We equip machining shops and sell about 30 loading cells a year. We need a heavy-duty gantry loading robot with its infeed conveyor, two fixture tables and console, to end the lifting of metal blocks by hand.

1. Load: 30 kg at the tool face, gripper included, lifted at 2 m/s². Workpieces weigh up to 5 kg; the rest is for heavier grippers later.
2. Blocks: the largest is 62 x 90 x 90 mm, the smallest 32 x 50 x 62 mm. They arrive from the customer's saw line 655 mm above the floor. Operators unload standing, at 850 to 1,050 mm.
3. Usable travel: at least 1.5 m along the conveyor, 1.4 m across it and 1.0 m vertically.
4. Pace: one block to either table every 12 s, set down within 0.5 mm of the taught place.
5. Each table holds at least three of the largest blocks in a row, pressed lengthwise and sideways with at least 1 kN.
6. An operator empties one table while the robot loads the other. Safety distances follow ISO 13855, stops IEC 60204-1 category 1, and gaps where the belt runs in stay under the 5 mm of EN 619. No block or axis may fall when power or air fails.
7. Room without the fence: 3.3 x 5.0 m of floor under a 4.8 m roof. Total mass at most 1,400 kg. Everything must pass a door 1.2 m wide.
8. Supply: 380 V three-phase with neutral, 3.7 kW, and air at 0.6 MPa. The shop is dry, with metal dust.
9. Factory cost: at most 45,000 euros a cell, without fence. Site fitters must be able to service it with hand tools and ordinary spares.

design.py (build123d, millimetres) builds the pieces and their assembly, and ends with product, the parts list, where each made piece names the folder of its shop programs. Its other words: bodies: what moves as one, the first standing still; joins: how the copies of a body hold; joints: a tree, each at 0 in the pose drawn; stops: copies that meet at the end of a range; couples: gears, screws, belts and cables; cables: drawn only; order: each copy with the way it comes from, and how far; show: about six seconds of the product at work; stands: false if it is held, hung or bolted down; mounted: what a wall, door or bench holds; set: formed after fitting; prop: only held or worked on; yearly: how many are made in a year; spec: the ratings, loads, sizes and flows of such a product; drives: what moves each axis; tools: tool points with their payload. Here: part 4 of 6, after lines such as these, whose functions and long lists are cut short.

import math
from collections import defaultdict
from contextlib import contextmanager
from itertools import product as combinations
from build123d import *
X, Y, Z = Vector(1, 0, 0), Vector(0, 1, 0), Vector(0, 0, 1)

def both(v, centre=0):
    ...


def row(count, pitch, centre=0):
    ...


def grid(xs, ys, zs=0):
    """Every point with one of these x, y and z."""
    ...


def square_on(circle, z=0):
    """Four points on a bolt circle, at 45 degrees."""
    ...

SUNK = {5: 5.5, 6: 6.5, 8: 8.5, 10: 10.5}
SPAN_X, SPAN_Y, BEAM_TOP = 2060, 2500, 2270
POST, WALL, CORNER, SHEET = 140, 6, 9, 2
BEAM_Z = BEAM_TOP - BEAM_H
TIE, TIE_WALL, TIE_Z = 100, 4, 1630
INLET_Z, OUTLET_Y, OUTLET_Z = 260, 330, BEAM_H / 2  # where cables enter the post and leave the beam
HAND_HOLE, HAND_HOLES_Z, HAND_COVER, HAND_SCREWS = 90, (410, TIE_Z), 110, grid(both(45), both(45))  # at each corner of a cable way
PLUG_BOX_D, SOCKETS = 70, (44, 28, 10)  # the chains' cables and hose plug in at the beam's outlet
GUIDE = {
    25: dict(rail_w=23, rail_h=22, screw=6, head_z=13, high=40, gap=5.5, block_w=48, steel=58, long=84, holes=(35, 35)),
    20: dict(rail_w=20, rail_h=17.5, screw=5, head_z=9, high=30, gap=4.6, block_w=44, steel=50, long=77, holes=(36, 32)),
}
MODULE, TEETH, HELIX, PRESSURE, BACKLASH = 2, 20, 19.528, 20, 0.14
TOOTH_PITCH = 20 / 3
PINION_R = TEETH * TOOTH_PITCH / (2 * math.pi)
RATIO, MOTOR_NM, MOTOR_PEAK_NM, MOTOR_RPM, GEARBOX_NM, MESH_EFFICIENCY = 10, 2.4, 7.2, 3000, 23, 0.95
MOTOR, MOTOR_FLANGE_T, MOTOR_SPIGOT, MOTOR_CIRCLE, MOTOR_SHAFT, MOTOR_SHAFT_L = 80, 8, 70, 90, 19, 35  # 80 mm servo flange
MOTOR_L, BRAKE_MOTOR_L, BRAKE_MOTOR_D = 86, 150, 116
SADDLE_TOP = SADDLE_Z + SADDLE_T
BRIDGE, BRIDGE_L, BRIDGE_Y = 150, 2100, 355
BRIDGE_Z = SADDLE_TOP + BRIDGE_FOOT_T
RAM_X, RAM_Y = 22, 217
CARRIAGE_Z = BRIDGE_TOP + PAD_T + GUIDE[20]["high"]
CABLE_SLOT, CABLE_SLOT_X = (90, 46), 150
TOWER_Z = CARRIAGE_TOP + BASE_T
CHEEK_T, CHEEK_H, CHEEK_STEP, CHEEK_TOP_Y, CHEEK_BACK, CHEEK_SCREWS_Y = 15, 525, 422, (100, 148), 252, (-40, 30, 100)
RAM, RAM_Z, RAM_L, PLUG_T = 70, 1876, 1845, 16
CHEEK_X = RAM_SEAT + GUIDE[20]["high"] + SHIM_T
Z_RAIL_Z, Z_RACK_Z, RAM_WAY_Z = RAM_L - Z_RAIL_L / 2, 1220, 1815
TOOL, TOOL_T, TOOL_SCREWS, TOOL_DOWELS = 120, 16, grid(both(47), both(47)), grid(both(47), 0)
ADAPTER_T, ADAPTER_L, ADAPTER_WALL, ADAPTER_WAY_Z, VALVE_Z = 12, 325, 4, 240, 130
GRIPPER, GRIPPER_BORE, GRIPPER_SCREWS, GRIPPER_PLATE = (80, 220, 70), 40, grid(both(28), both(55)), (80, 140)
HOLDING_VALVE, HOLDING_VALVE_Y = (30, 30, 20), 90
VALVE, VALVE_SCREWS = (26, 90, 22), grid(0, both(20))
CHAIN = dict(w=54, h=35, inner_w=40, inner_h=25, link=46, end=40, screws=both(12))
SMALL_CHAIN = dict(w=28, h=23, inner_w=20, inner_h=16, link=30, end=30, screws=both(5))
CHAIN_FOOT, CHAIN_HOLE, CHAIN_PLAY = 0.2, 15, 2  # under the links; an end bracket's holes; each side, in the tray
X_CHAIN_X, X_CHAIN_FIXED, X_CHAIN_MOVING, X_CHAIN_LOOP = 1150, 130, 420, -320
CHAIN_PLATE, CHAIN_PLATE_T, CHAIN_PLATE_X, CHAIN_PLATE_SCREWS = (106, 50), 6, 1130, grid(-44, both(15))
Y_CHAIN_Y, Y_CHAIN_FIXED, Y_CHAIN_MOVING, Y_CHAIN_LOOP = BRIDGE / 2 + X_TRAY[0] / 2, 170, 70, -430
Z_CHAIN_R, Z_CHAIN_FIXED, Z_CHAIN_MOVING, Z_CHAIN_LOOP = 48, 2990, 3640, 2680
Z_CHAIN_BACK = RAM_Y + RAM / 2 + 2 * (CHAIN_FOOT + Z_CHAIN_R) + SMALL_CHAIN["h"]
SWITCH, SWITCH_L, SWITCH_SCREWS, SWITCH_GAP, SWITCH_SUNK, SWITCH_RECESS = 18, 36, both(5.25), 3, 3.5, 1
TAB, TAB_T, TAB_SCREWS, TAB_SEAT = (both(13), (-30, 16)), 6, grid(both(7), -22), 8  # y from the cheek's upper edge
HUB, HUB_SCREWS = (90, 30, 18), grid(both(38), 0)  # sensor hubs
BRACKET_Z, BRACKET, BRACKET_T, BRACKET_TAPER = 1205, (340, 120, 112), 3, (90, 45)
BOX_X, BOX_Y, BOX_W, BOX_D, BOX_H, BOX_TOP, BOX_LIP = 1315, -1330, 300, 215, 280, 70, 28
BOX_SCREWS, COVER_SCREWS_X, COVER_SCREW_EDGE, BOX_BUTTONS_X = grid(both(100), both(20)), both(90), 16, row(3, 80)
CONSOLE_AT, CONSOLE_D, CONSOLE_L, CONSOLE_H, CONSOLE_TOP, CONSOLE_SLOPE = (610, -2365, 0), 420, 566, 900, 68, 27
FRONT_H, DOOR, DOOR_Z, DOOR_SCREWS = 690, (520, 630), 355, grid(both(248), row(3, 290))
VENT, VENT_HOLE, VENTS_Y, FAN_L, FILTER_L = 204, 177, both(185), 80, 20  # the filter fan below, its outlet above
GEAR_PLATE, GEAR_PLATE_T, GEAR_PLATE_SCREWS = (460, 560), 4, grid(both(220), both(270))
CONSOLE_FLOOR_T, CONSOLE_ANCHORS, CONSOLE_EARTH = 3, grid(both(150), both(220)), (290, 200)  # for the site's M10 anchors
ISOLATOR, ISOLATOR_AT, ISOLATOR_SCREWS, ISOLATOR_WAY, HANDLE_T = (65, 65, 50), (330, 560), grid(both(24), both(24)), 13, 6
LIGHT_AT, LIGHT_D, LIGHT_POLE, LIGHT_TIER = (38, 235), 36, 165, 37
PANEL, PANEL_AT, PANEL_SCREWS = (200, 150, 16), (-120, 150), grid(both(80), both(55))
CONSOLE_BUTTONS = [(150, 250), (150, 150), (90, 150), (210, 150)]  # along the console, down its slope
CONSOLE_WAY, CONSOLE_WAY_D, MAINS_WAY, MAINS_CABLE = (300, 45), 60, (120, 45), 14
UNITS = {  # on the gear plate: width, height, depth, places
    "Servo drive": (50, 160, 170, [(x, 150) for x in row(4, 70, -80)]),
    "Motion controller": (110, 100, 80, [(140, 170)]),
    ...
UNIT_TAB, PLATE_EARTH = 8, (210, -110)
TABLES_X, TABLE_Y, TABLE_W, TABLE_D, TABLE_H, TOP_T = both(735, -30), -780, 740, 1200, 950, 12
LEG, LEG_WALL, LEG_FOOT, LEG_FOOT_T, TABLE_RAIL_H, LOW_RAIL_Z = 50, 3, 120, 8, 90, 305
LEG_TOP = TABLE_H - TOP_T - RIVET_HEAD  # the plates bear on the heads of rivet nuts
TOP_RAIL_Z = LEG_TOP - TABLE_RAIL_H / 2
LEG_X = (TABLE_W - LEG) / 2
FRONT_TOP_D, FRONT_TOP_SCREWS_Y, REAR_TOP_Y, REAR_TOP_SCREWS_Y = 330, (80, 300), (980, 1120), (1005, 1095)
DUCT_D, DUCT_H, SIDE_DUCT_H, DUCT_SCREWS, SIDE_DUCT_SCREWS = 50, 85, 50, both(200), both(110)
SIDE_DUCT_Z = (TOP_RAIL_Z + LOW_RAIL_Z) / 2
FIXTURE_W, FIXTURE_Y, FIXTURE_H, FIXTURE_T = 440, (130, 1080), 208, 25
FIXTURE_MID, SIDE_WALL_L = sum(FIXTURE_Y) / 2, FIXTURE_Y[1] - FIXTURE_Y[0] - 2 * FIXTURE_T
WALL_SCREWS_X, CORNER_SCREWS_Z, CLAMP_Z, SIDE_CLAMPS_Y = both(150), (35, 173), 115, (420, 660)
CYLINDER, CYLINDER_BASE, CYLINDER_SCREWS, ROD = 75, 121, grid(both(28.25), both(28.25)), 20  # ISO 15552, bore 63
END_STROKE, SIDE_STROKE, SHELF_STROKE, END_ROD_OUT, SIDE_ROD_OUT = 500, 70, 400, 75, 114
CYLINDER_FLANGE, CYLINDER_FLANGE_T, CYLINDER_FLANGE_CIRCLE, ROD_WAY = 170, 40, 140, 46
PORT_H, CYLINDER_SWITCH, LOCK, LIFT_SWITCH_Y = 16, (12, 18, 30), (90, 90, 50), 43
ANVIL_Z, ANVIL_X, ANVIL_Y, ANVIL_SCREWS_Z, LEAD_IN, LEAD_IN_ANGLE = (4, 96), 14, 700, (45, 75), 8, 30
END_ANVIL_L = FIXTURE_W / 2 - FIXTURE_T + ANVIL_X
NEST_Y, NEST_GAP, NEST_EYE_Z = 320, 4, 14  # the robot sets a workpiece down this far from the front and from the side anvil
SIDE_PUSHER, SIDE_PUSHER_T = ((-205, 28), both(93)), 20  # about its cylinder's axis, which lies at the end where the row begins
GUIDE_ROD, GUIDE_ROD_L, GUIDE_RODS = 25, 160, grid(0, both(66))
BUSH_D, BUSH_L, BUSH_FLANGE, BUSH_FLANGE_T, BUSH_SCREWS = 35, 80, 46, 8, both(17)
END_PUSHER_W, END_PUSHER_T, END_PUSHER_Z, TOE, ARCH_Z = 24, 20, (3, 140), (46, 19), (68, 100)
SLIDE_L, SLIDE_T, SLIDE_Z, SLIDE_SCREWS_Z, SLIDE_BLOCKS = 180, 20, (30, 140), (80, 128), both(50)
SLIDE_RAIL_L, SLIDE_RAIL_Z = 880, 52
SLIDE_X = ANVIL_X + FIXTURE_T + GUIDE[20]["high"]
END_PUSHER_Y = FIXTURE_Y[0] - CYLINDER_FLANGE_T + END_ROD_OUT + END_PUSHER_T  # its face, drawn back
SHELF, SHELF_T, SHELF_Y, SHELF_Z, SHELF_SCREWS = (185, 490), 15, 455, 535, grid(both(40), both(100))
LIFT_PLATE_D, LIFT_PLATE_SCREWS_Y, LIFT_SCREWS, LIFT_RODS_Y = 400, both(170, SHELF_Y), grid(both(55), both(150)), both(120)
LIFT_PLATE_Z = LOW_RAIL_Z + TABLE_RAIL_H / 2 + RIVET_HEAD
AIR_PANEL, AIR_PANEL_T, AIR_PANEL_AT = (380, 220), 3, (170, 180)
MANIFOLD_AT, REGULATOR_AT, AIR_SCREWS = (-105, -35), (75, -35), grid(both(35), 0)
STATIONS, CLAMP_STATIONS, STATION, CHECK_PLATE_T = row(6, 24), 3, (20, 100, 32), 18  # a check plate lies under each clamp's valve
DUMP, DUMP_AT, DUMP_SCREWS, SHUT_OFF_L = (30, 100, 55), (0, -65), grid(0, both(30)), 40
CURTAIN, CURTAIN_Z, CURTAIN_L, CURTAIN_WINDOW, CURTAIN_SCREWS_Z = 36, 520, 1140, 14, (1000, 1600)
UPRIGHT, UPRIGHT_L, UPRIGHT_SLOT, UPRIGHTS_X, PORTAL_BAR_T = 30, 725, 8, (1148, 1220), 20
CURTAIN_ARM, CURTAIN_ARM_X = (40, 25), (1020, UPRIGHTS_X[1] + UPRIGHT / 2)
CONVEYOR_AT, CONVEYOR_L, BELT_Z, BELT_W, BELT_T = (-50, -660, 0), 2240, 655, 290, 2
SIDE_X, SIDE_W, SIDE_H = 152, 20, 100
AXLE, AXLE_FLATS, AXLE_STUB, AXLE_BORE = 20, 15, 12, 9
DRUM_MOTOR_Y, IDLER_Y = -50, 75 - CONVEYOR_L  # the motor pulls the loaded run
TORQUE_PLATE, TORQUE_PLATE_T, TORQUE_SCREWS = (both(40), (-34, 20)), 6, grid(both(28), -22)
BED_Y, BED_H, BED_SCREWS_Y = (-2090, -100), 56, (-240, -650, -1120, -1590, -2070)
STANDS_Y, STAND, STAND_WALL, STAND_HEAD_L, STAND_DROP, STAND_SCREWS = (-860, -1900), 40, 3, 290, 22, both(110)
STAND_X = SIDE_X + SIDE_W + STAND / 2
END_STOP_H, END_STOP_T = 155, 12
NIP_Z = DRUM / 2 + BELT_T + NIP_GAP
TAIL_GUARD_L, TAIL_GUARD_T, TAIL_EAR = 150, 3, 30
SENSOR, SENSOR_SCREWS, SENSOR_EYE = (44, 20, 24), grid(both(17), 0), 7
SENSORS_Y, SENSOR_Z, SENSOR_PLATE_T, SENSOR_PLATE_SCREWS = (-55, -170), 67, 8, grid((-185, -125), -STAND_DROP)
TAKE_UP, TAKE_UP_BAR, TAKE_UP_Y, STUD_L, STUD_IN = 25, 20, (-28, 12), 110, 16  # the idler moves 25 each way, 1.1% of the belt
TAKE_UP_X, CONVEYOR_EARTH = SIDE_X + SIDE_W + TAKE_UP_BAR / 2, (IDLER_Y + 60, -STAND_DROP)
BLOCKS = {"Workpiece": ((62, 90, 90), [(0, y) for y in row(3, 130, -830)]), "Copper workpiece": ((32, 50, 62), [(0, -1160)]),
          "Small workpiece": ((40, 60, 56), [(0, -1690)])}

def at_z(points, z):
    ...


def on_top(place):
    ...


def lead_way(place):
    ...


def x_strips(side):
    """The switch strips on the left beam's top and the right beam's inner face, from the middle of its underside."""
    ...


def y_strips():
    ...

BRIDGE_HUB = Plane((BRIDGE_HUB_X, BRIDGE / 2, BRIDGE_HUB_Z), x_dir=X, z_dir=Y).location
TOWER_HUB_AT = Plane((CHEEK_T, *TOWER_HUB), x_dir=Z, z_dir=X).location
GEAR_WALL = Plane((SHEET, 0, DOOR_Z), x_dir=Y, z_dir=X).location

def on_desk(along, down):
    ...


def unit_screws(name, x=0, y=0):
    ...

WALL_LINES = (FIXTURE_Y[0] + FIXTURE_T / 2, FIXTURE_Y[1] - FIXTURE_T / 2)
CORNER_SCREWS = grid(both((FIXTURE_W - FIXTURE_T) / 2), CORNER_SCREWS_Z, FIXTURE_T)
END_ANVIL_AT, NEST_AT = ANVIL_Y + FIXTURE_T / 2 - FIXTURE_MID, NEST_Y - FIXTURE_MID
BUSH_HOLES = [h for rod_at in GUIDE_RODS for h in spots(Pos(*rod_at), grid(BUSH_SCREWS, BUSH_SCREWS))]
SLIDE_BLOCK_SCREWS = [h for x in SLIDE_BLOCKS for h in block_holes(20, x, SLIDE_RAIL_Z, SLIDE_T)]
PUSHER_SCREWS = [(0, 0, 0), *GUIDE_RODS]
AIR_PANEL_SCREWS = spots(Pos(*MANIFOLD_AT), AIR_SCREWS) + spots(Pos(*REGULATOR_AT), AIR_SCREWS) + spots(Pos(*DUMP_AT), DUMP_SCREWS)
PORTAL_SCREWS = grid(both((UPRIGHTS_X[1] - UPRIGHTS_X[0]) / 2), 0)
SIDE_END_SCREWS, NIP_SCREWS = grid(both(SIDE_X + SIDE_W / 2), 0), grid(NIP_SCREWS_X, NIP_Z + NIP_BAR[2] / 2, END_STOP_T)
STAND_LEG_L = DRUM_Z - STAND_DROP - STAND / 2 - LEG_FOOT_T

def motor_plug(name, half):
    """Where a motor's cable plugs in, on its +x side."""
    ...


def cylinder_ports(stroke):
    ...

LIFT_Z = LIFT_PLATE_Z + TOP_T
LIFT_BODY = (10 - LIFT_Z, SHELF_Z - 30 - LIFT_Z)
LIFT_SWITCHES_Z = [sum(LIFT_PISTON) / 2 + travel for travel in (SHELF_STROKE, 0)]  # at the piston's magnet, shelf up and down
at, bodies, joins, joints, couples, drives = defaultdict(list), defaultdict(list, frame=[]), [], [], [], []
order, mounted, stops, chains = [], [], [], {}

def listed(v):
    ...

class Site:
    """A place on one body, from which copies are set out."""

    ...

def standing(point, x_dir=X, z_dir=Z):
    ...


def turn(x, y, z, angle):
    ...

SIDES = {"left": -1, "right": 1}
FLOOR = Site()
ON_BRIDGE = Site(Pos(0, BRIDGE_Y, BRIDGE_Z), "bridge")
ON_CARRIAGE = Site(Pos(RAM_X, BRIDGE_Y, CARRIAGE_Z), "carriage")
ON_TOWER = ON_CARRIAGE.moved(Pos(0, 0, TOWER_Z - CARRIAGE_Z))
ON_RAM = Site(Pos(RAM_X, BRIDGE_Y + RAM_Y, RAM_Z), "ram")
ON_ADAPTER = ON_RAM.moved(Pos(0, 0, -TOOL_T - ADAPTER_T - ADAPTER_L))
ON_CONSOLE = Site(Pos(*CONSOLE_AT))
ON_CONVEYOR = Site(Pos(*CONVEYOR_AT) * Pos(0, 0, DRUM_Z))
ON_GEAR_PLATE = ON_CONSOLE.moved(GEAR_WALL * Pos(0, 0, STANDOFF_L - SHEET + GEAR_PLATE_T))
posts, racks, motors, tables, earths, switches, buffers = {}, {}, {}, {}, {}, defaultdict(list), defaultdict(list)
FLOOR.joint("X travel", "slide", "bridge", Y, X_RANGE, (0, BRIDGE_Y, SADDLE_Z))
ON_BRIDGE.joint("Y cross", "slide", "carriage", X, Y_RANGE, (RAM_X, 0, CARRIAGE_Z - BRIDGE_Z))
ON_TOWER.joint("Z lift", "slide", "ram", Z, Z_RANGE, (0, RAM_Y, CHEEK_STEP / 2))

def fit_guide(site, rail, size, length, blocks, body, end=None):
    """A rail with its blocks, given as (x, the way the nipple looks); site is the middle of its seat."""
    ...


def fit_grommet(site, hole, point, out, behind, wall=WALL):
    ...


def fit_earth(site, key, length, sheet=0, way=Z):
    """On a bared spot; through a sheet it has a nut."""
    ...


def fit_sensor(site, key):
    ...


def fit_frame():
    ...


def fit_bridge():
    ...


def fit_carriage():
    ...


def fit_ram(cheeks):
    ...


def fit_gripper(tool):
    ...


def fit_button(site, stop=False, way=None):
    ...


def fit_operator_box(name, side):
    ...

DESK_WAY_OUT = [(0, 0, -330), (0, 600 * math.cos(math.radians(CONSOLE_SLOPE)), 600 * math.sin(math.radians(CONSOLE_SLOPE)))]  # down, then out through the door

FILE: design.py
def fit_console():
    site = ON_CONSOLE
    front = site.moved(standing((CONSOLE_D - SHEET, 0, DOOR_Z), Y, X))
    with site.group("console housing"):
        shell = site.put("Console shell")
        mounted.append(floor := site.put("Console floor", Pos(CONSOLE_D / 2, 0, 0), X, weld=[shell]))
        near = site.put("Console near side", standing((0, -CONSOLE_L / 2, 0), X, -Y), -Y, weld=[shell, floor])
        far = site.put("Console far side", standing((0, CONSOLE_L / 2 + SHEET, 0), X, -Y), Y, weld=[shell, floor])
        frame = front.put("Console front", weld=[near, far])
        front.fit("Clinch nut", DOOR_SCREWS, -Z, 10, press=frame)
        site.moved(GEAR_WALL).fit("Standoff", at_z(GEAR_PLATE_SCREWS, -SHEET), travel=20, way=-Z, press=shell)
    fit_grommet(site, CONSOLE_WAY_D, (CONSOLE_WAY[0], CONSOLE_L / 2 + SHEET, CONSOLE_WAY[1]), Y, far, SHEET)
    site.fit("Cable gland", [(MAINS_WAY[0], CONSOLE_L / 2 + SHEET, MAINS_WAY[1])], Y, 20)
    site.fit("Gland nut", [(MAINS_WAY[0], CONSOLE_L / 2, MAINS_WAY[1])], -Y, way=[(0, -100, 0), (0, 0, 100), (400, 0, 0)])
    wall = site.moved(standing((0, CONSOLE_L / 2, 0), X, -Y))  # the inside of the far wall
    fit_earth(wall.moved(turn(*CONSOLE_EARTH, 0, 180)), "housing", 10, SHEET, [(0, 0, 120), (-300, 0, 0)])
    wall.put("Isolator", Pos(*ISOLATOR_AT, 0), [(0, 0, 120), (300, 0, 0)])
    handle = wall.moved(standing((*ISOLATOR_AT, -SHEET), -X, -Z))
    handle.put("Isolator handle", travel=30)
    handle.screw("Screw M4x16", at_z(ISOLATOR_SCREWS, HANDLE_T))
    for k, button in enumerate(CONSOLE_BUTTONS):
        fit_button(site.moved(on_desk(*button)), k == 0, DESK_WAY_OUT)
    panel = site.moved(on_desk(*PANEL_AT))
    panel.put("Touch panel", travel=40)
    panel.screw("Screw M4x8", at_z(PANEL_SCREWS, -SHEET), -Z)
    light = site.moved(Pos(*LIGHT_AT, CONSOLE_H))
    light.step([light.copy("Light base")] + [light.copy(tier, Pos(0, 0, LIGHT_POLE + k * LIGHT_TIER))
                                             for k, tier in enumerate(("Green light", "Amber light", "Red light", "Light cap"))], Z, 60)
    light.fit("Ring nut", [(0, 0, -SHEET)], -Z, way=[(0, 0, -400), (0, -100, 0), (500, 0, 0)])
    with ON_GEAR_PLATE.group("control gear", Z, 450):
        ON_GEAR_PLATE.put("Gear plate", Pos(0, 0, -GEAR_PLATE_T))
        for name, unit in UNITS.items():
            for xy in unit[3]:
                ON_GEAR_PLATE.put(name, Pos(*xy, 0), travel=40)
                ON_GEAR_PLATE.screw("Screw M4x8", at_z(unit_screws(name, *xy), 2))
        fit_earth(ON_GEAR_PLATE.moved(turn(*PLATE_EARTH, 0, -90)), "console", 12, GEAR_PLATE_T)
    ON_GEAR_PLATE.screw("Button screw M5x12", GEAR_PLATE_SCREWS)
    with front.group("console door"):
        door = front.put("Console door", Pos(0, 0, SHEET))
        for piece, y in zip(("Filter fan", "Outlet filter"), VENTS_Y):
            joins.append([front.put(piece, Pos(0, y, 2 * SHEET), travel=FAN_L + 10), door, "snap"])
    front.screw("Button screw M5x8", at_z(DOOR_SCREWS, 2 * SHEET))


def fit_duct(site, kind, high, screws):
    front = Plane(site.place).to_local_coords(site.place.position - 100 * Y)
    site.put(kind, way=[front])
    site.screw("Button screw M4x8", grid(screws, 0, 2))
    site.put(f"{kind} lid", Pos(0, 0, high - 2), [(0, 0, 6), front])


def cylinder_force(bore):
    return round(0.6 * 0.9 * math.pi * bore ** 2 / 4)  # at 0.6 MPa, less friction


def fit_cylinder_switches(site, key, cylinder, ends):
    """One for each end of the stroke; site lies on a tie rod, with x outward."""
    for z in ends:
        switches[key].append(switch := site.moved(Pos(0, 0, z)))
        joins.append([switch.put("Cylinder switch", way=X, travel=20), cylinder, "clamp"])


def on_tie_rod(site, x, y):
    """The cylinder's tie rod in that quarter."""
    half = CYLINDER_SCREWS[-1][0]
    return site.moved(turn(x * half, y * half, 0, math.degrees(math.atan2(y, x))))


def fit_table(name, side, x):
    site = FLOOR.moved(Pos(x, TABLE_Y, 0))
    ends = (LEG / 2, TABLE_D - LEG / 2)
    portals = [FLOOR.moved(turn(side * sum(UPRIGHTS_X) / 2, TABLE_Y + y, LEG_TOP, 90 - 90 * side)) for y in both((TABLE_D + CURTAIN_ARM[0]) / 2, TABLE_D / 2)]
    with site.group(f"{name} table frame"):
        legs, rails = {}, {}
        for lx, y, _ in grid(both(LEG_X), ends):
            mounted.append(foot := site.put("Leg foot", Pos(lx, y, 0)))
            legs[lx, y] = site.put("Table leg", turn(lx, y, LEG_FOOT_T, 180 * (lx > 0)), weld=[foot])
        for z, rail, flip in ((LOW_RAIL_Z, "Low rail", 0), (TOP_RAIL_Z, "Top rail", 180)):
            for y in ends:
                cross = site.put("Cross rail", Location((0, y, z), (flip, 0, 0)), Y if y > LEG else -Y, weld=[legs[lx, y] for lx in both(LEG_X)])
                if (y, z) == (ends[0], LOW_RAIL_Z):
                    panel = site.moved(standing((side * AIR_PANEL_AT[0], 0, AIR_PANEL_AT[1]), X, -Y))
                    panel.put("Air panel", weld=[cross, legs[side * LEG_X, y]])
            for lx in both(LEG_X):
                rails[lx, z] = site.put(rail, Pos(lx, TABLE_D / 2, z), X if lx > 0 else -X, weld=[legs[lx, y] for y in ends])
        for portal, y in zip(portals, ends):
            portal.put("Curtain arm", Pos(0, 0, -CURTAIN_ARM[1]), weld=[legs[side * LEG_X, y]])
    for (lx, z), rail in rails.items():
        holes = LIFT_PLATE_SCREWS_Y if z == LOW_RAIL_Z else FRONT_TOP_SCREWS_Y + REAR_TOP_SCREWS_Y
        joins.extend([nut, rail, "stake"] for nut in site.fit("Rivet nut", grid(lx, holes, z + TABLE_RAIL_H / 2), travel=20))
    for units, place in ((["Valve manifold"], MANIFOLD_AT), (["Dump valve"], DUMP_AT), (["Filter regulator", "Shut-off valve"], REGULATOR_AT)):
        panel.step([panel.copy(unit, Pos(*place, AIR_PANEL_T)) for unit in units], Z, 30)
    panel.screw("Screw M5x12", AIR_PANEL_SCREWS, -Z, room=300)
    tables[name] = (site, panel)
    for z, looks in ((LOW_RAIL_Z, 1), (TOP_RAIL_Z, -1)):
        fit_duct(site.moved(standing((0, ends[0], z + looks * TABLE_RAIL_H / 2), X, looks * Z)), "Duct", DUCT_H, DUCT_SCREWS)
    for looks in both(1):
        fit_duct(site.moved(standing((-looks * (LEG_X - LEG / 2), ends[0], SIDE_DUCT_Z), Z, looks * X)), "Side duct", SIDE_DUCT_H, SIDE_DUCT_SCREWS)
    site.put("Lift plate", Pos(0, SHELF_Y, LIFT_PLATE_Z), travel=40)
    site.screw("Screw M6x30", grid(both(LEG_X), LIFT_PLATE_SCREWS_Y, LIFT_Z))
    lift = site.moved(Pos(0, SHELF_Y, LIFT_Z))
    shelf = site.moved(Pos(0, SHELF_Y, SHELF_Z), f"{name} shelf")
    lift.step(pair := [lift.copy("Lift cylinder"), lift.moved(body=shelf.body).copy("Lift head")], Z, 960)
    lift.screw("Screw M8x25", at_z(LIFT_SCREWS, 15))
    fit_cylinder_switches(lift.moved(turn(0, LIFT_SWITCH_Y, 0, 90)), f"{name} lift", pair[0], LIFT_SWITCHES_Z)
    shelf.put("Shelf")
    shelf.screw("Screw M6x20", at_z(SHELF_SCREWS, SHELF_T), Z, SUNK[6])
    lift.joint(shelf.body, "slide", shelf.body, Z, (0, SHELF_STROKE))
    drives.append({"joint": shelf.body, "by": pair, "rated": cylinder_force(50), "peak": cylinder_force(50), "speed": 300})
    site.put("Front top", Pos(0, 0, TABLE_H - TOP_T))
    site.put("Rear top", Pos(0, WALL_LINES[1], TABLE_H - TOP_T))
    site.screw("Screw M6x30", grid(both(LEG_X), FRONT_TOP_SCREWS_Y + REAR_TOP_SCREWS_Y, TABLE_H))
    fit_fixture(site.moved(Pos(0, 0, TABLE_H)), name, side)
    for portal, looks in zip(portals, (side, -side)):
        fit_curtain(portal, name, looks)


def fit_curtain(site, name, looks):
    """site is the foot of a portal, with x outward."""
    for foot in PORTAL_SCREWS:
        site.put("Curtain upright", Pos(*foot))
    site.screw("Screw M8x45", at_z(PORTAL_SCREWS, -CURTAIN_ARM[1]), -Z)
    site.put("Portal bar", Pos(0, 0, UPRIGHT_L))
    site.screw("Button screw M8x40", at_z(PORTAL_SCREWS, UPRIGHT_L + PORTAL_BAR_T))
    x = PORTAL_SCREWS[1][0] + (UPRIGHT + CURTAIN) / 2
    curtain = site.moved(turn(x, 0, CURTAIN_Z - LEG_TOP, 90 - 90 * looks))
    site.step([curtain.copy("Light curtain"), curtain.copy("Curtain window")], X, 40)
    site.screw("Screw M5x55", grid(x + CURTAIN / 2, 0, [z - LEG_TOP for z in CURTAIN_SCREWS_Z]), X)
    switches[f"{name} curtain"].append(curtain)


def fit_side_clamp(site, key, body, side, looks):
    """site is where the cylinder meets the wall, with y up; its ports look along the table, toward the other cylinder."""
    clamp, face = site.moved(body=body), -SIDE_ROD_OUT - SIDE_PUSHER_T
    site.fit("Guide bush", at_z(GUIDE_RODS, -FIXTURE_T), -Z, BUSH_L)
    site.screw("Screw M5x20", at_z(BUSH_HOLES, -FIXTURE_T - BUSH_FLANGE_T), -Z, room=BUSH_L)
    site.step(pair := [site.copy("Side cylinder", Rot(0, 0, 90 * side * looks)), clamp.copy("Side piston")], Z, SIDE_ROD_OUT + 20)
    site.screw("Screw M8x40", at_z(CYLINDER_SCREWS, -FIXTURE_T), -Z)
    fit_cylinder_switches(on_tie_rod(site, -side * looks, -1), key, pair[0], both(SIDE_STROKE / 2, (CYLINDER_BASE + SIDE_STROKE) / 2))
    clamp.fit("Guide rod", at_z(GUIDE_RODS, -SIDE_ROD_OUT), Z, SIDE_ROD_OUT + 20)
    clamp.put("Side pusher", turn(0, 0, face, 90 + 90 * side), Y, 220)
    clamp.screw("Screw M10x25", at_z(PUSHER_SCREWS, face), -Z, SUNK[10])
    site.joint(body, "slide", body, -Z, (0, SIDE_STROKE))
    drives.append({"joint": body, "by": pair, "rated": cylinder_force(63), "peak": cylinder_force(63), "speed": 200})


def fit_anvils(site, name, side):
    """Both anvils with the end pusher on its rail."""
    anvil_site = site.moved(standing((side * ANVIL_X, FIXTURE_MID, 0), side * Y, side * X))
    back, body = anvil_site.moved(Pos(0, 0, FIXTURE_T)), f"{name} end clamp"
    middle = side * (END_PUSHER_Y + SLIDE_L / 2 - FIXTURE_MID)
    slide, clamp = back.moved(Pos(middle, 0, GUIDE[20]["high"]), body), site.moved(body=body)
    with site.group(f"{name} anvils", Z, 220):
        anvil_site.put("Side anvil")
        site.put("End anvil", standing((side * (ANVIL_X - END_ANVIL_L / 2), ANVIL_Y, 0), -X, Y), -side * X)
        back.screw("Screw M8x35", grid(side * END_ANVIL_AT, ANVIL_SCREWS_Z), Z, SUNK[8])
        fit_sensor(back.moved(Pos(side * NEST_AT, NEST_EYE_Z, 0)), f"{name} nest")
        fit_guide(back.moved(Pos(0, SLIDE_RAIL_Z, 0)), "Slide rail", 20, SLIDE_RAIL_L, [(middle + x, looks) for x, looks in zip(SLIDE_BLOCKS, both(1))], body)
        slide.put("Pusher slide", travel=30)
        slide.screw("Screw M5x20", SLIDE_BLOCK_SCREWS, Z, SUNK[5])
        clamp.put("End pusher", standing((0, END_PUSHER_Y - (1 + side) * END_PUSHER_T / 2, 0), -side * X, side * Y))
        clamp.screw("Screw M8x35", grid(side * (SLIDE_X + SLIDE_T / 2), END_PUSHER_Y - END_PUSHER_T, SLIDE_SCREWS_Z), -Y)
    for y, out in zip(FIXTURE_Y, (-Y, Y)):
        site.screw("Screw M8x35", grid(side * (ANVIL_X + FIXTURE_T / 2), y, ANVIL_SCREWS_Z), out, SUNK[8])
    site.screw("Screw M8x40", grid(-side * FIXTURE_W / 2, ANVIL_Y + FIXTURE_T / 2, ANVIL_SCREWS_Z), -side * X)


def fit_fixture(site, name, side):
    half = FIXTURE_W / 2
    front = site.moved(standing((0, FIXTURE_Y[0] + FIXTURE_T, 0), X, -Y))
    rear = site.moved(standing((0, FIXTURE_Y[1] - FIXTURE_T, 0), -X, Y))
    with site.group(f"{name} fixture walls"):
        front.put("Front wall")
        for wall, x in (("Inner wall", -side), ("Outer wall", side)):
            site.put(wall, standing((x * (half - FIXTURE_T / 2) - FIXTURE_T / 2, FIXTURE_MID, 0), Y, X), Y)
        rear.put("Rear wall")
        for wall in (front, rear):
            wall.screw("Screw M8x35", CORNER_SCREWS, Z, SUNK[8])
    site.screw("Screw M8x30", grid(WALL_SCREWS_X, WALL_LINES, -TOP_T), -Z)
    for y, body, looks in zip(SIDE_CLAMPS_Y, (f"{name} front side clamp", f"{name} side clamp"), (1, -1)):
        fit_side_clamp(site.moved(standing((-side * half, y, CLAMP_Z), -side * Y, -side * X)), f"{name} side", body, side, looks)
    fit_anvils(site, name, side)
    flange = front.moved(Pos(0, CLAMP_Z, FIXTURE_T))
    end = flange.moved(Pos(0, 0, CYLINDER_FLANGE_T))
    clamp = end.moved(body=f"{name} end clamp")
    with end.group(f"{name} end cylinder", Z, 100):
        end.step(pair := [end.copy("End cylinder"), clamp.copy("End piston")])
        flange.put("Cylinder flange", way=-Z, travel=90)
        flange.screw("Screw M8x45", CYLINDER_SCREWS, -Z, SUNK[8])
    flange.screw("Screw M8x35", square_on(CYLINDER_FLANGE_CIRCLE, CYLINDER_FLANGE_T / 2))
    clamp.screw("Screw M10x35", [(0, 0, -END_ROD_OUT - END_PUSHER_T)], -Z)
    fit_cylinder_switches(on_tie_rod(end, side, -1), f"{name} end", pair[0], both(END_STROKE / 2, (CYLINDER_BASE + END_STROKE) / 2))
    end.joint(clamp.body, "slide", clamp.body, -Z, (0, END_STROKE))
    drives.append({"joint": clamp.body, "by": pair, "rated": cylinder_force(63), "peak": cylinder_force(63), "speed": 300})


def fit_conveyor():
    site, deck, outside = FLOOR.moved(Pos(*CONVEYOR_AT)), ON_CONVEYOR, SIDE_X + SIDE_W
    for k, y in enumerate(STANDS_Y, 1):
        with site.group(f"conveyor stand {k}"):
            legs = []
            for x in both(STAND_X):
                mounted.append(foot := site.put("Leg foot", Pos(x, y, 0)))
                legs.append(site.put("Stand leg", Pos(x, y, LEG_FOOT_T), weld=[foot]))
                deck.put("Stand head", turn(x, y, -STAND_DROP, 180 * (x < 0)), weld=legs[-1:])
            site.put("Stand brace", Pos(0, y, STAND_LEG_L / 3), Y, weld=legs)
    with deck.group("conveyor deck"):
        bed = deck.put("Belt bed", Pos(0, sum(BED_Y) / 2, 0))
        for side in both(1):
            deck.fit("Clinch nut", grid(side * (SIDE_X - SHEET), BED_SCREWS_Y), -side * X, 10, press=bed)
        drums = []
        for side in both(1):
            deck.put("Conveyor side", Pos(side * (SIDE_X + SIDE_W / 2), 0, 0), side * X, 50)
            deck.screw("Screw M5x25", grid(side * outside, BED_SCREWS_Y), side * X)
            if side < 0:
                for kind, y in (("Idler", IDLER_Y), ("Drum motor", DRUM_MOTOR_Y)):
                    axle = deck.moved(standing((0, y, 0), Y, -X))
                    deck.step(pair := [axle.copy(f"{kind} axle"), axle.moved(body=kind.lower()).copy(f"{kind} shell")], X, 50)
                    axle.joint(kind.lower(), "hinge", kind.lower(), Z)
                    drums.append(pair)
                belt = deck.put("Belt", Pos(0, (DRUM_MOTOR_Y + IDLER_Y) / 2, 0), X, 360)
            torque = deck.moved(standing((side * outside, DRUM_MOTOR_Y, 0), side * Y, side * X))
            torque.put("Torque plate", travel=30)
            torque.screw("Screw M8x25", at_z(TORQUE_SCREWS, TORQUE_PLATE_T))
            deck.put("Take-up block", standing((side * outside, IDLER_Y, 0), Y, side * X), side * X, 30)
            deck.screw("Screw M10x55", grid(side * (outside + TAKE_UP_BAR), IDLER_Y), side * X)
    for side in both(1):
        deck.screw("Screw M8x20", grid(side * (outside + STAND_WALL), [y + v for y in STANDS_Y for v in STAND_SCREWS], -STAND_DROP), side * X, room=STAND)
    fit_earth(deck.moved(standing((outside, *CONVEYOR_EARTH), -Z, X)), "conveyor", 16)
    tail = deck.moved(Pos(0, -CONVEYOR_L, 0))
    tail.put("Tail guard", way=-Y, travel=TAIL_GUARD_L + 10)
    tail.screw("Screw M8x20", grid(both(SIDE_X + SIDE_W / 2), -TAIL_GUARD_T), -Y)
    deck.fit("Stud M8x110", grid(both(TAKE_UP_X), IDLER_Y + TAKE_UP_Y[0] + STUD_IN - STUD_L), -Y, 80)
    tail.fit("Washer M8", grid(both(TAKE_UP_X), -TAIL_GUARD_T), -Y, 60)
    tail.fit("Nut M8", grid(both(TAKE_UP_X), -TAIL_GUARD_T - 1.6), -Y, 60)  # they tension and track the belt; the idler's screws then clamp it
    stop = deck.moved(standing((0, 0, 0), -X, Y))
    with deck.group("belt stop", Y, 60):
        stop.put("Belt stop")
        deck.put("Nip bar", Pos(0, 0, NIP_Z), -Y, 30)
        stop.screw("Screw M5x25", NIP_SCREWS)
    stop.screw("Screw M8x30", at_z(SIDE_END_SCREWS, END_STOP_T))
    eyes = deck.moved(standing((-outside - SENSOR_PLATE_T, 0, 0), Y, X))
    eyes.put("Sensor plate", way=-Z, travel=30)
    eyes.screw("Screw M6x25", SENSOR_PLATE_SCREWS, -Z)
    for y in SENSORS_Y:
        fit_sensor(eyes.moved(standing((y, SENSOR_Z, 0), X, -Z)), "part")
    couples.append({"follows": "idler", "drive": "drum motor", "between": [drums[0][1], drums[1][1]], "belt": belt})
    drives.append({"joint": "drum motor", "by": drums[1], "rated": 12, "peak": 24, "speed": 290})
    for name, (_, places) in BLOCKS.items():
        joins.extend([site.put(name, Pos(x, y, BELT_Z)), belt, "rests"] for x, y in places)


fit_frame()
fit_bridge()
fit_gripper(fit_ram(fit_carriage()))
for (table, table_side), table_x in zip(SIDES.items(), TABLES_X):
    fit_table(table, table_side, table_x)
    fit_operator_box(table, table_side)
fit_conveyor()
fit_console()

# At the rack: the gearbox's rated torque, and three times the motor's at the peak, less the losses.
THRUST = round(GEARBOX_NM * 1000 / PINION_R * MESH_EFFICIENCY)
PEAK_THRUST = round(THRUST * MOTOR_PEAK_NM / MOTOR_NM * 0.85)
TOP_SPEED = round(MOTOR_RPM / 60 / RATIO * TEETH * TOOTH_PITCH)
drives[:0] = [
    {"joint": "X travel", "by": list(motors["X left"][:2]), "rated": 2 * THRUST, "peak": 2 * PEAK_THRUST, "speed": TOP_SPEED},  # two motors kept in step, the left one named
    {"joint": "Y cross", "by": list(motors["Y"][:2]), "rated": THRUST, "peak": PEAK_THRUST, "speed": TOP_SPEED},
    {"joint": "Z lift", "by": list(motors["Z"][:2]), "rated": THRUST, "peak": PEAK_THRUST, "speed": 500, "brake": True},
]


# ======== Cables and hoses ========
# Mains  380 V 16 A, three phases and neutral: isolator, main breaker, line filter, two contactors in series, then the four servo drives
#        (230 V, 5.5 A rated, 17 A peak each) and the drum motor's starter (230 V 0.6 A); from the breaker also the power supply.
# Earth  from the mains cable to the gear plate's stud, and from there to the studs of the console's housing, the conveyor and the
#        right front foot; each motor through its cable.
# 24 V   10 A from the power supply, through the circuit protector's four channels: controller, touch panel, stack light, filter fan, hubs and sensors
#        2.3 A; safety relay, contactor coils, light curtains and dump valves 2.3 A; Z brake 0.6 A; valves and starter coil 1.4 A.
# Servo drives 1 to 4 feed the motors X left, X right, Y and Z: an orange power cable (4 x 0.75 mm2; on Z with the pair for the brake,
#        from that drive's brake output) and a green encoder cable each. Each drive has a braking resistor inside, and Z a larger one outside.
# Bus    drives, both manifolds and both hubs are nodes of the controller's fieldbus, each with its own inputs and outputs; a grey trunk
#        carries bus and 24 V. The controller's own outputs serve only the stack light (3) and the belt's starter (1).
# Inputs X switches and the belt's two sensors: a lead each to the controller. Y switches: the bridge's hub. Z switches, grip sensor and
#        the gripper valve's two coils: the tower's hub. Each manifold: nine coils, and ten inputs from its eight cylinder switches, nest
#        sensor (PNP output) and pressure switch. The ram enters a fixture only with pressure on, shelf up, pushers back and nest empty.
#        The operator boxes' trunks end at the safety relay, which hands their buttons on to the controller.
# Stop   category 1 (IEC 60204-1). The three stop buttons are in series on the safety relay. It calls SS1 in all drives, which brake at
#        12 m/s2, and vents both dump valves. The Z drive closes its brake as soon as the axis stands, and holds the ram meanwhile. After
#        0.3 s the delayed outputs drop STO and both contactors, and with them the belt. If the mains fails, each drive shorts its motor.
# Zones  each pair of light curtains vents its own table, and stops the robot as above, but with the contactors left in, only while the
#        Y drive's safe cam finds the ram over 250 from the middle on that side; so one table is emptied while the other is loaded.
#        ISO 13855 at 2000 mm/s and 14 mm resolution: the axes stand in 0.11 s, which asks 220 mm, and the ram keeps 300 from the curtain;
#        the clamps stand in 0.16 s, which asks 320 mm, and they keep 390. The site's fence (ISO 13857) closes the frame's two ends,
#        and each side before, behind, under and over its curtain.
# Air    0.6 MPa to each table: lockable shut-off valve, filter regulator, dump valve with soft start, manifold. The clamps' valves vent
#        both sides in their middle position, and the pilot checks under them then shut the air in, so that a pusher stands at once;
#        their release buttons let it be moved by hand. The shelf's rod lock closes by its spring.
#        The gripper's air leaves the left regulator ahead of the dump valve. Without power its valve stays as it is; without air its
#        holding valve and springs keep the workpiece.
# Grease a line from each guide block of the robot to a nipple that a gun reaches, on the saddles' inner edges and the tower's base.
# In the chains, separators keep each line in its lane, and the end brackets have combs for strain relief.

ORANGE, GREEN, GREY, BLACK_CABLE, HOSE = "#e06a10 rubber", "#2c8a3c rubber", "#808488 rubber", "black rubber", "#e4e4e0 plastic"
EARTH = "#a8c020 rubber"
SERVO_CABLE, LEAD, AIR_HOSE, GREASE_LINE, LANE = 7, 4, 8, 4, 8
cables = []


def route(site, corners, radius=40, lane=(0, 0), across=X):
    """Points along straight runs with round bends; a lane lies beside the middle of the bundle, and turns with it."""
    points = [Vector(c) for c in corners]
    ways = [(b - a).normalized() for a, b in zip(points, points[1:])]
    across = (across - ways[0] * across.dot(ways[0])).normalized()
    beside = across * lane[0] + ways[0].cross(across) * lane[1]
    found = [(points[0] + beside, ways[0])]
    for corner, a, b in zip(points[1:], ways, ways[1:]):
        mitre = corner + beside - a * (beside.dot(a + b) / a.dot(a + b))
        beside -= (a + b) * (beside.dot(b) / (1 + a.dot(b)))
        reach = radius * math.tan(math.radians(a.get_angle(b) / 2))
        found += [(mitre - a * reach, a), (mitre + b * reach, b)]
    found.append((points[-1] + beside, ways[-1]))
    kept = [f for f, before in zip(found, [None, *found]) if not before or (f[0] - before[0]).dot(f[1]) > 1]
    return [[site.body, listed(site.point(*p)), listed(site.way(way))] for p, way in kept]


def backward(points):
    return [[body, p, listed(-Vector(way))] for body, p, way in reversed(points)]


def lay(d, finish, *stretches):
    cables.append({"d": d, "finish": finish, "through": [p for stretch in stretches for p in stretch]})


def stop_at(site, point, way):
    return [[site.body, listed(site.point(*point)), listed(site.way(way))]]


def through_chain(key, lane):
    fixed_side, bend, moving_side, _, radius, fixed, moving = chains[key]
    y, r = lane[0], radius + lane[1]
    arc = [stop_at(bend, (-r * math.sin(a), y, -r * math.cos(a)), (-math.cos(a), 0, math.sin(a)))[0] for a in map(math.radians, range(0, 181, 45))]
    return stop_at(fixed_side, (fixed, y, -r), -X) + arc + stop_at(moving_side, (moving, y, r), X)


def unit_front(name, copy=0, x=0, y=0):
    """A terminal on the front of a unit of the control gear."""
    _, _, depth, places = UNITS[name]
    return ON_GEAR_PLATE.point(places[copy][0] + x, places[copy][1] + y, depth)


WIRING_X = CONSOLE_AT[0] + CONSOLE_WAY[0]  # the plane in front of the control gear in which the cables drop
POST_X, POST_Y, OUTLET = SPAN_X / 2, -SPAN_Y / 2, BEAM_Z + OUTLET_Z
TO_DOOR = [(WIRING_X, CONSOLE_AT[1] + 200, 130), (WIRING_X, CONSOLE_AT[1] + 200, CONSOLE_WAY[1])]
TRUNK = TO_DOOR + [(WIRING_X, POST_Y - 300, CONSOLE_WAY[1]), (POST_X + 260, POST_Y - 300, CONSOLE_WAY[1]), (POST_X + 260, POST_Y, CONSOLE_WAY[1]),
                   (POST_X + 260, POST_Y, INLET_Z), (POST_X, POST_Y, INLET_Z)]
ACROSS = {1: [], -1: [(POST_X, POST_Y, TIE_Z), (-POST_X, POST_Y, TIE_Z)]}
LANES = iter(grid(row(4, LANE), row(4, LANE)))
CHAIN_LANES = [(y, z) for y, z, _ in grid(row(4, 9.5), row(2, 10))]
WORLD = {body: Site(body=body) for body in ("bridge", "carriage", "ram")}


def leave(terminal):
    """From a terminal out to the wiring plane, and downward."""
    return route(FLOOR, [terminal, (WIRING_X - 50, terminal.Y, terminal.Z), (WIRING_X - 50, terminal.Y, terminal.Z - 50)], 30, across=Y)


def to_plug_box(side):
    return [(side * POST_X, POST_Y, OUTLET), (side * POST_X, OUTLET_Y, OUTLET), (side * (POST_X + POST / 2), OUTLET_Y, OUTLET)]


def from_plug_box(name, lane):
    socket = (SIDES[name] * (POST_X + POST / 2 + PLUG_BOX_D - SOCKETS[0] / 2) - lane[0], OUTLET_Y - HAND_COVER / 2 - SOCKETS[2], OUTLET - lane[1])
    return stop_at(FLOOR, socket, -Y) + through_chain(f"X {name}", lane)


def to_bridge(finish, terminal, name, lane):
    """Lays the fixed cable as far as the plug box, and gives the start of the one that runs on through the X chain."""
    side = SIDES[name]
    lay(SERVO_CABLE, finish, leave(terminal), route(FLOOR, TRUNK + ACROSS[side] + to_plug_box(side), lane=next(LANES)))
    return from_plug_box(name, lane)


def saddle_rise(side, z):
    x, low = side * X_CHAIN_X, SADDLE_TOP + CHAIN_PLATE_T + CHAIN["h"] / 2
    return [(x, X_CHAIN_MOVING + 5, low), (x, X_CHAIN_MOVING + 55, low), (x, X_CHAIN_MOVING + 55, z)]


def to_carriage(lane, start=None):
    """Along the back of the bridge from the right saddle or from start, through the Y chain and up through the carriage plate."""
    y, low, high = BRIDGE_Y + Y_CHAIN_Y, BRIDGE_Z + SHEET + CHAIN["h"] / 2, CARRIAGE_Z - CHAIN["h"] / 2
    tray = [(700, y, low), (Y_CHAIN_FIXED + 120, y, low)]
    along = start + route(WORLD["bridge"], tray, lane=lane, across=-Y) if start else route(WORLD["bridge"], saddle_rise(1, low + 70) + [(1000, y, low + 70), *tray], 30, lane)
    rise = [(Y_CHAIN_MOVING + 20, Y_CHAIN_Y, high - CARRIAGE_Z), (CABLE_SLOT_X, Y_CHAIN_Y, high - CARRIAGE_Z), (CABLE_SLOT_X, Y_CHAIN_Y, 60)]
    return along + through_chain("Y", lane) + route(ON_CARRIAGE, rise, 35, (lane[0], -lane[1]), Y)


def to_gripper(k):
    """From beside the tower through the Z chain, and down inside the ram to the valve."""
    x, lane, top = CHEEK_X + CHEEK_T + TAB_T + SWITCH + 8 + 10 * k, (4.5 - 9 * k, 0), Z_CHAIN_FIXED - TOWER_Z + 70
    run_y = Z_CHAIN_BACK - CHAIN_FOOT - SMALL_CHAIN["h"] / 2
    over = route(ON_TOWER, [(x, Y_CHAIN_Y + 25, top - 110), (x, Y_CHAIN_Y + 25, top), (x, run_y, top), (lane[0], run_y, top), (lane[0], run_y, top - 45)], 30)
    out, way = RAM / 2 + SMALL_CHAIN["h"] / 2, -TOOL_T - ADAPTER_T - ADAPTER_L + ADAPTER_WAY_Z
    down = [(0, out, RAM_WAY_Z - 40), (0, out, RAM_WAY_Z), (0, -6, RAM_WAY_Z), (0, -6, way), (0, out, way), (0, out, way - ADAPTER_WAY_Z + VALVE_Z + VALVE[1] / 2)]
    return over + through_chain("Z", (-lane[0], 0)) + route(ON_RAM, down, 25, lane)


def lay_servo_cables():
    lanes = {"left": iter(CHAIN_LANES[2::2]), "right": iter(CHAIN_LANES)}
    for drive, key in enumerate(("X left", "X right", "Y", "Z")):
        top = motors[key][2]
        for plug, finish, height in (("power", ORANGE, -50), ("encoder", GREEN, 0)):
            name = "left" if key == "X left" else "right"
            lane, side = next(lanes[name]), SIDES[name]
            tip = top.point(*motor_plug(plug, BRAKE_MOTOR_D / 2 - 6 if key == "Z" else MOTOR / 2))
            way = to_bridge(finish, unit_front("Servo drive", drive, y=height), name, lane)
            if key[0] == "X":
                inlet, rise = tip + Vector(side * 11, -8, 0), saddle_rise(side, SADDLE_TOP + 95)
                way += route(WORLD["bridge"], rise + [(side * (X_CHAIN_X - 50), inlet.Y + 60, rise[-1][2])], 30, lane)
                way += route(WORLD["bridge"], [(side * (X_CHAIN_X - 60), inlet.Y, inlet.Z - 35), (side * (X_CHAIN_X - 60), inlet.Y, inlet.Z), inlet], 25, across=Y)
            elif key == "Y":
                y = tip.Y + 35 + (plug == "encoder") * 10
                way += to_carriage(lane) + route(WORLD["carriage"], [(tip.X, y, tip.Z - 45), (tip.X, y, tip.Z), tip], 25)
            else:
                x, y = RAM_X + CHEEK_X + CHEEK_T + 12, BRIDGE_Y + Y_CHAIN_Y - 20 + (plug == "encoder") * 10
                way += to_carriage(lane) + route(WORLD["carriage"], [(x, y, TOWER_Z + 150), (x, y, TOWER_Z + 250), (x, tip.Y, tip.Z - 120), (x, tip.Y, tip.Z), tip], 25)
            lay(SERVO_CABLE, finish, way)
    return lanes["right"]

def lay_signals(lanes):
    ports = iter(grid(row(6, 16), row(5, 16)))

    def port():
        return unit_front("Motion controller", 0, *next(ports)[:2])

    bridge_hub, tower_hub = ON_BRIDGE.moved(BRIDGE_HUB), ON_TOWER.moved(Pos(CHEEK_X, 0, 0) * TOWER_HUB_AT)
    lane = next(lanes)
    end = bridge_hub.point(HUB[0] / 2, 0, HUB[2] / 2)
    lay(SERVO_CABLE, GREY, to_bridge(GREY, port(), "right", lane), route(WORLD["bridge"], saddle_rise(1, end.Z + 15) + [(1080, X_CHAIN_MOVING + 45, end.Z + 15)], 30, lane),
        stop_at(bridge_hub, (HUB[0] / 2, 0, HUB[2] / 2), -X))
    lay(SERVO_CABLE, GREY, to_carriage(lane, stop_at(bridge_hub, (0, HUB[1] / 2, HUB[2] / 2), Y)), stop_at(tower_hub, (-HUB[0] / 2, 0, HUB[2] / 2), X))
    lay(5, GREY, stop_at(tower_hub, (HUB[0] / 2, 0, HUB[2] / 2), X), to_gripper(1))
    lane, panel = next(lanes), tables["left"][1]
    inlet = [(-POST_X - 200, POST_Y, 10), (-POST_X - 200, POST_Y, INLET_Z), (-POST_X, POST_Y, INLET_Z)]
    start, over = (panel.point(REGULATOR_AT[0] - 35, y, 27) for y in (REGULATOR_AT[1] + 22, 70))
    lay(AIR_HOSE, HOSE, route(FLOOR, [start, over, (inlet[0][0], over.Y, over.Z), (inlet[0][0], over.Y, 10), *inlet], 25, across=Y)[:-1],
        route(FLOOR, [(-POST_X - 120, POST_Y, INLET_Z), *inlet[-1:], *ACROSS[-1][::-1], *to_plug_box(1)], lane=(19, 0), across=Y))
    lay(AIR_HOSE, HOSE, from_plug_box("right", lane), to_carriage(lane), to_gripper(0))
    for x in both(6):
        y, z = RAM / 2 + VALVE[2] / 2, VALVE_Z - VALVE[1] / 2
        lay(6, HOSE, route(ON_ADAPTER, [(x, y, z), (x, y, z - 35), (x, HOLDING_VALVE_Y, z - 35), (x, HOLDING_VALVE_Y, HOLDING_VALVE[2] - ADAPTER_T)], 18))
    x, y, z = GRIPPER[0] / 2, RAM / 2 + VALVE[2] / 2, -ADAPTER_T - GRIPPER[2] / 2
    lay(LEAD, BLACK_CABLE, route(ON_ADAPTER, [(VALVE[0] / 2, y, VALVE_Z), (x + 16, y, VALVE_Z), (x + 16, y, z), (x, y, z)], 13, across=Y))  # grip sensor
    for name, side in SIDES.items():
        for k, switch in enumerate(switches[f"X {name}"]):
            if k < 2 and side > 0 or k == 0:
                shared = next(LANES)
            tail = switch.point(0, -8, SWITCH / 2)
            strip = min(x_strips(side), key=lambda place: abs(place.position.Y - tail.Y))
            hole = Vector(lead_way(strip)[0]) + Vector(side * POST_X, 2.5 * math.copysign(1, tail.Y - lead_way(strip)[0][1]), BEAM_Z)
            inside = [(side * POST_X, POST_Y, OUTLET + 30), (side * POST_X, POST_Y + 100, OUTLET + 30)]
            bend, within = ((hole.X, hole.Y, tail.Z), hole - 40 * Z) if on_top(strip) else ((tail.X, hole.Y, hole.Z), hole + 40 * X)
            lay(LEAD, BLACK_CABLE, leave(port()), route(FLOOR, TRUNK + ACROSS[side] + inside, lane=(shared[0] + 2 - 4 * (k % 2), shared[1]))[:-1],
                backward(route(FLOOR, [tail, bend, within, within - 30 * Y], 13, across=Y)))
        middle, box = BRACKET_Z - BRACKET[2] / 2, [s for s in switches["stop"] if s.place.position.X * side > POST_X][0]
        rise = [(side * (POST_X + 60), POST_Y, middle), (side * BOX_X, POST_Y, middle), (side * BOX_X, POST_Y, BRACKET_Z + 25)]
        lay(SERVO_CABLE, GREY, leave(unit_front("Safety relay", y=20 * side)), route(FLOOR, TRUNK + ACROSS[side] + [(side * POST_X, POST_Y, middle - side * 70)], lane=next(LANES)),
            route(FLOOR, rise, 30, across=Y), route(box, [(0, 0, -75), (0, 0, -40)]))
        for x in (BOX_BUTTONS_X[0], BOX_BUTTONS_X[2]):
            lay(LEAD, BLACK_CABLE, route(box, [(x / 14, 0, -40), (x / 14, 0, -65), (x, 0, -65), (x, 0, -40)], 15, across=Y))
    for k, switch in enumerate(switches["Y"]):
        tail = switch.point(0, -8, SWITCH / 2)
        hole = Vector(lead_way(min(y_strips(), key=lambda place: abs(place.position.X - tail.X)))[0]) + Vector(0, BRIDGE_Y, BRIDGE_Z)
        x, out, socket = hole.X + math.copysign(2.5, tail.X - hole.X), bridge_hub.point(-HUB[0], 5 * k - 5, 0), bridge_hub.point(row(4, 16)[k], 0, HUB[2] + 6)
        y = socket.Y + 16 + 5 * k
        lay(LEAD, BLACK_CABLE, route(WORLD["bridge"], [tail, (x, tail.Y, hole.Z), (x, BRIDGE_Y + 6 * k, hole.Z), (out.X, BRIDGE_Y + 6 * k, out.Z), (out.X, y, out.Z), (socket.X, y, socket.Z), socket], 13))
    for switch, socket, end in zip(switches["Z"], row(4, 16)[::3], both(1)):
        tail, plug = switch.point(0, -8, SWITCH / 2), tower_hub.point(socket, 0, HUB[2] + 6)
        x = plug.X + 18
        lay(LEAD, BLACK_CABLE, route(WORLD["carriage"], [tail, tail + Vector(0, 0, -end * 33), (x, tail.Y, tail.Z - end * 85), (x, plug.Y, plug.Z), plug], 13, across=Y))
    return port


def lay_console(port):
    def link(a, b, d=6, finish=BLACK_CABLE):
        x = ON_GEAR_PLATE.point(0, 0, 195).X + d * (len(cables) % 4)
        lay(d, finish, route(FLOOR, [a, (x, a.Y, a.Z), (x, b.Y, b.Z), b], min(3 * d, math.hypot(a.Y - b.Y, a.Z - b.Z) / 2), across=Y))

    def out_of_door(terminal, lane, corners, d=SERVO_CABLE, finish=GREY, across=X):
        lay(d, finish, leave(terminal), route(FLOOR, TO_DOOR + [(WIRING_X, CONSOLE_AT[1] + 310, CONSOLE_WAY[1])], lane=lane), route(FLOOR, corners, 30, across=across))

    x, z, y = *MAINS_WAY, CONSOLE_L / 2 - ISOLATOR[2] / 2
    lay(MAINS_CABLE, BLACK_CABLE, route(ON_CONSOLE, [(x - 500, 560, 7), (x, 560, 7), (x, 400, z), (x, 225, z), (x, 225, 220), (ISOLATOR_AT[0], y, 420),
                                                     (ISOLATOR_AT[0], y, ISOLATOR_AT[1] - ISOLATOR[1] / 2)], 42, across=Y))
    isolator = ON_CONSOLE.point(ISOLATOR_AT[0] - ISOLATOR[0] / 2, y, ISOLATOR_AT[1])
    link(isolator, unit_front("Main breaker", y=-25), 8)
    link(unit_front("Main breaker", y=25), unit_front("Line filter", y=30), 8)
    link(unit_front("Line filter", y=-30), unit_front("Contactor", 0, y=-25), 8)
    link(unit_front("Contactor", 0, y=25), unit_front("Contactor", 1, y=25), 8)
    link(unit_front("Main breaker", x=20, y=25), unit_front("Power supply", y=-40))
    link(unit_front("Power supply", y=40), unit_front("Circuit protector", y=35), LEAD)
    for y, load in zip(row(4, 12, -10), (port(), port(), unit_front("Safety relay"), unit_front("Servo drive", 3, x=15, y=30))):
        link(unit_front("Circuit protector", y=y), load, LEAD)
    link(unit_front("Contactor", 1, y=-32), unit_front("Motor starter", y=30))
    link(unit_front("Motor starter", x=14), port(), LEAD)
    link(unit_front("Safety relay", y=10), port(), LEAD, GREY)
    link(unit_front("Servo drive", 3, x=15, y=-70), unit_front("Braking resistor"))
    link(unit_front("Servo drive", 2, x=15, y=30), unit_front("Safety relay", x=15), LEAD)  # the safe cam
    for k in range(4):
        link(unit_front("Contactor", 1, x=9 * k - 14, y=-20), unit_front("Servo drive", k, x=-15, y=-70))
        link(unit_front("Servo drive", k, y=60), port(), LEAD, GREY)
        link(unit_front("Safety relay", x=5 * k - 7.5, y=-12), unit_front("Servo drive", k, x=-15, y=30), LEAD)  # SS1, and STO from a delayed output
    for k in range(2):
        link(unit_front("Safety relay", y=-40 + 8 * k), unit_front("Contactor", k, x=14), LEAD)  # from a delayed output
    inside = [(s, -40) for s in switches["stop"] + switches["button"] if s.place.position.Y < POST_Y - 500]
    inside += [(ON_CONSOLE.moved(on_desk(*PANEL_AT)), 0), (ON_CONSOLE.moved(Pos(*LIGHT_AT, CONSOLE_H)), -40)]
    for k, (site, z) in enumerate(inside):
        terminal = unit_front("Safety relay", y=40) if k == 0 else port()
        lay(LEAD, BLACK_CABLE, route(site, [(0, 0, z), (0, 0, z - 25)]),
            route(FLOOR, [(WIRING_X - 70, terminal.Y, 660), (WIRING_X - 70, terminal.Y, terminal.Z), terminal], 20))
    y, drum = CONSOLE_AT[1] + 430, ON_CONVEYOR.point(SIDE_X + SIDE_W + AXLE_STUB - 1, DRUM_MOTOR_Y, 0)
    out_of_door(unit_front("Motor starter", y=-30), (-21, 0), [(WIRING_X - 60, y, 5), (drum.X + 90, y, 5), (drum.X + 90, drum.Y, 5), (drum.X + 90, drum.Y, drum.Z), drum], finish=BLACK_CABLE, across=Y)
    for k, (_, panel) in enumerate(tables.values()):
        plug = panel.point(MANIFOLD_AT[0], MANIFOLD_AT[1] - 55, 15)
        out_of_door(port(), (4 - 8 * k, 21), [(WIRING_X - 80 + 10 * k, y + 200, 5), (WIRING_X - 120 + 10 * k, TABLE_Y - 200 + 10 * k, 5), (plug.X, TABLE_Y - 200 + 10 * k, 5), (plug.X, plug.Y, 5), plug])
        plug, row_y = panel.point(DUMP_AT[0], DUMP_AT[1] - DUMP[1] / 2, 30), TABLE_Y - 220 - 10 * k
        out_of_door(unit_front("Safety relay", x=-15, y=10 * k), (12 - 24 * k, 21), [(WIRING_X - 60 + 10 * k, y + 200, 5), (WIRING_X - 60 + 10 * k, row_y, 5), (plug.X, row_y, 5),
                                                                                    (plug.X, plug.Y, 5), plug], 5, BLACK_CABLE)
    stud, foot = earths["console"].point(16, 0, 6), earths["frame"].point(22, 0, 3)
    link(isolator - 20 * Z, stud, 5, EARTH)
    out_of_door(stud + 5 * Z, (0, -21), [(WIRING_X + 110, y + 30, 3), (foot.X + 70, y + 30, 3), (foot.X + 70, foot.Y - 120, 3), (foot.X + 70, foot.Y, foot.Z), foot], 5, EARTH, Y)
    link(stud, earths["housing"].point(22, 0, 3), 5, EARTH)
    link(unit_front("Circuit protector", x=10, y=-28), ON_CONSOLE.point(CONSOLE_D + SHEET - FAN_L, 0, DOOR_Z + VENTS_Y[0]), LEAD)  # the filter fan
    lug, x = earths["conveyor"].point(22, 0, 3), drum.X + 110
    out_of_door(stud + 10 * Z, (-20, -10), [(WIRING_X - 60, y + 15, 3), (x, y + 15, 3), (x, lug.Y, 3), (lug.X, lug.Y, 3), lug], 5, EARTH, Y)
    for k, sensor in enumerate(switches["part"]):
        tail, out, beyond = sensor.point(0, 0, SENSOR[2]), sensor.point(0, 0, SENSOR[2] + 35), CONVEYOR_AT[1] + 50 + 6 * k
        out_of_door(port(), (20, -10 + 8 * k), [(WIRING_X - 100, y + 180 + 6 * k, 3), (x + 6 * k, y + 600, 3), (x + 6 * k, beyond, 3), (out.X, beyond, 3), (out.X, out.Y, 3), out, tail],
                    LEAD, BLACK_CABLE)
    for name, side in SIDES.items():
        front, rear = (curtain.point(0, 0, 0) for curtain in switches[f"{name} curtain"])
        x, z = side * (POST_X + 350), 12
        out_of_door(unit_front("Safety relay", x=6 * side, y=30), (20 * side, 10), [(WIRING_X + 110 * side, y + 80, z), (x, y + 80, z), (x, front.Y, z), (front.X, front.Y, z), front], 5, BLACK_CABLE, Y)
        lay(5, BLACK_CABLE, route(FLOOR, [front + 10 * Y, (front.X, front.Y + 10, 3), (rear.X, rear.Y, 3), rear], 30))


def from_manifold(site, start, x, end):
    """In through the table's front at x and up, or for an end near the floor out and under the air panel."""
    start = Plane(site.place).to_local_coords(start)
    if end[0][2] < LIFT_Z - 250:
        return [start, (start.X, start.Y, 240), (start.X, -110, 240), (start.X, -110, 45), (start.X, 100, 45), (end[0][0], 300, 45), *end]
    rise = [start, (start.X, start.Y, 280), (x, start.Y, 400)]
    if end[0][1] < 0:
        return rise + [(x, start.Y, 800), *end]
    return rise + [(x, start.Y, 480)] + ([(x, 110, 480), (x, 110, end[0][2])] if end[0][2] > SHELF_Z else [(x, 200, 480)]) + end


def lay_table_hoses(site, panel, side):
    """From the supply through shut-off valve, regulator and dump valve to the manifold, and from its valves to the cylinders."""
    (mx, my), (rx, ry) = MANIFOLD_AT, REGULATOR_AT
    lay(AIR_HOSE, HOSE, route(panel, [(rx + 190, 4 - AIR_PANEL_AT[1], 300), (rx + 190, 4 - AIR_PANEL_AT[1], 30), (rx + 190, ry, 30), (rx + 50 + SHUT_OFF_L, ry, 30)], 30))
    for a, b in ((rx - 50, DUMP_AT[0] + DUMP[0] / 2), (DUMP_AT[0] - DUMP[0] / 2, mx + 80)):
        lay(AIR_HOSE, HOSE, route(panel, [(a, ry, 18), (b, ry, 18)], across=Y))
    top, wall, port = TABLE_H + CLAMP_Z, FIXTURE_W / 2, CYLINDER / 2 + PORT_H
    ends = []
    for k, z in enumerate(cylinder_ports(END_STROKE)):
        x, y = side * (wall + 30 + 10 * k), FIXTURE_Y[0] - CYLINDER_FLANGE_T - z
        over = [(0, y + 80, top + 85), (0, y, top + 85)] if k else [(0, y, top + 110)]
        ends.append([(x, 380, 800), (x, 380, TABLE_H + 60), (x, 40, TABLE_H + 60), (side * 60, 40 - 10 * k, top + 130), *over, (0, y, top + port)])
    for y, looks in zip(SIDE_CLAMPS_Y, (1, -1)):
        for z in cylinder_ports(SIDE_STROKE):
            x, riser = -side * (wall + 15 + 10 * len(ends)), y + looks * 100
            ends.append([(x, 110, 800), (x, riser, 800), (x, riser, TABLE_H + 25), (-side * (wall + z), riser, top), (-side * (wall + z), y + looks * port, top)])
    for x, z in ((CYLINDER / 2, LIFT_BODY[1] - LOCK[2] - 20), (CYLINDER / 2, LIFT_BODY[0] + 25), (LOCK[0] / 2, LIFT_BODY[1] - LOCK[2] / 2)):
        ends.append([(side * 130, SHELF_Y, LIFT_Z + z), (side * x, SHELF_Y, LIFT_Z + z)])
    for k, end in enumerate(ends):
        valve = panel.point(mx + STATIONS[k // 2], my + 50, 36 + 12 * (k % 2))
        lay(AIR_HOSE, HOSE, route(site, from_manifold(site, valve, side * (175 + 10 * k), end), 25))
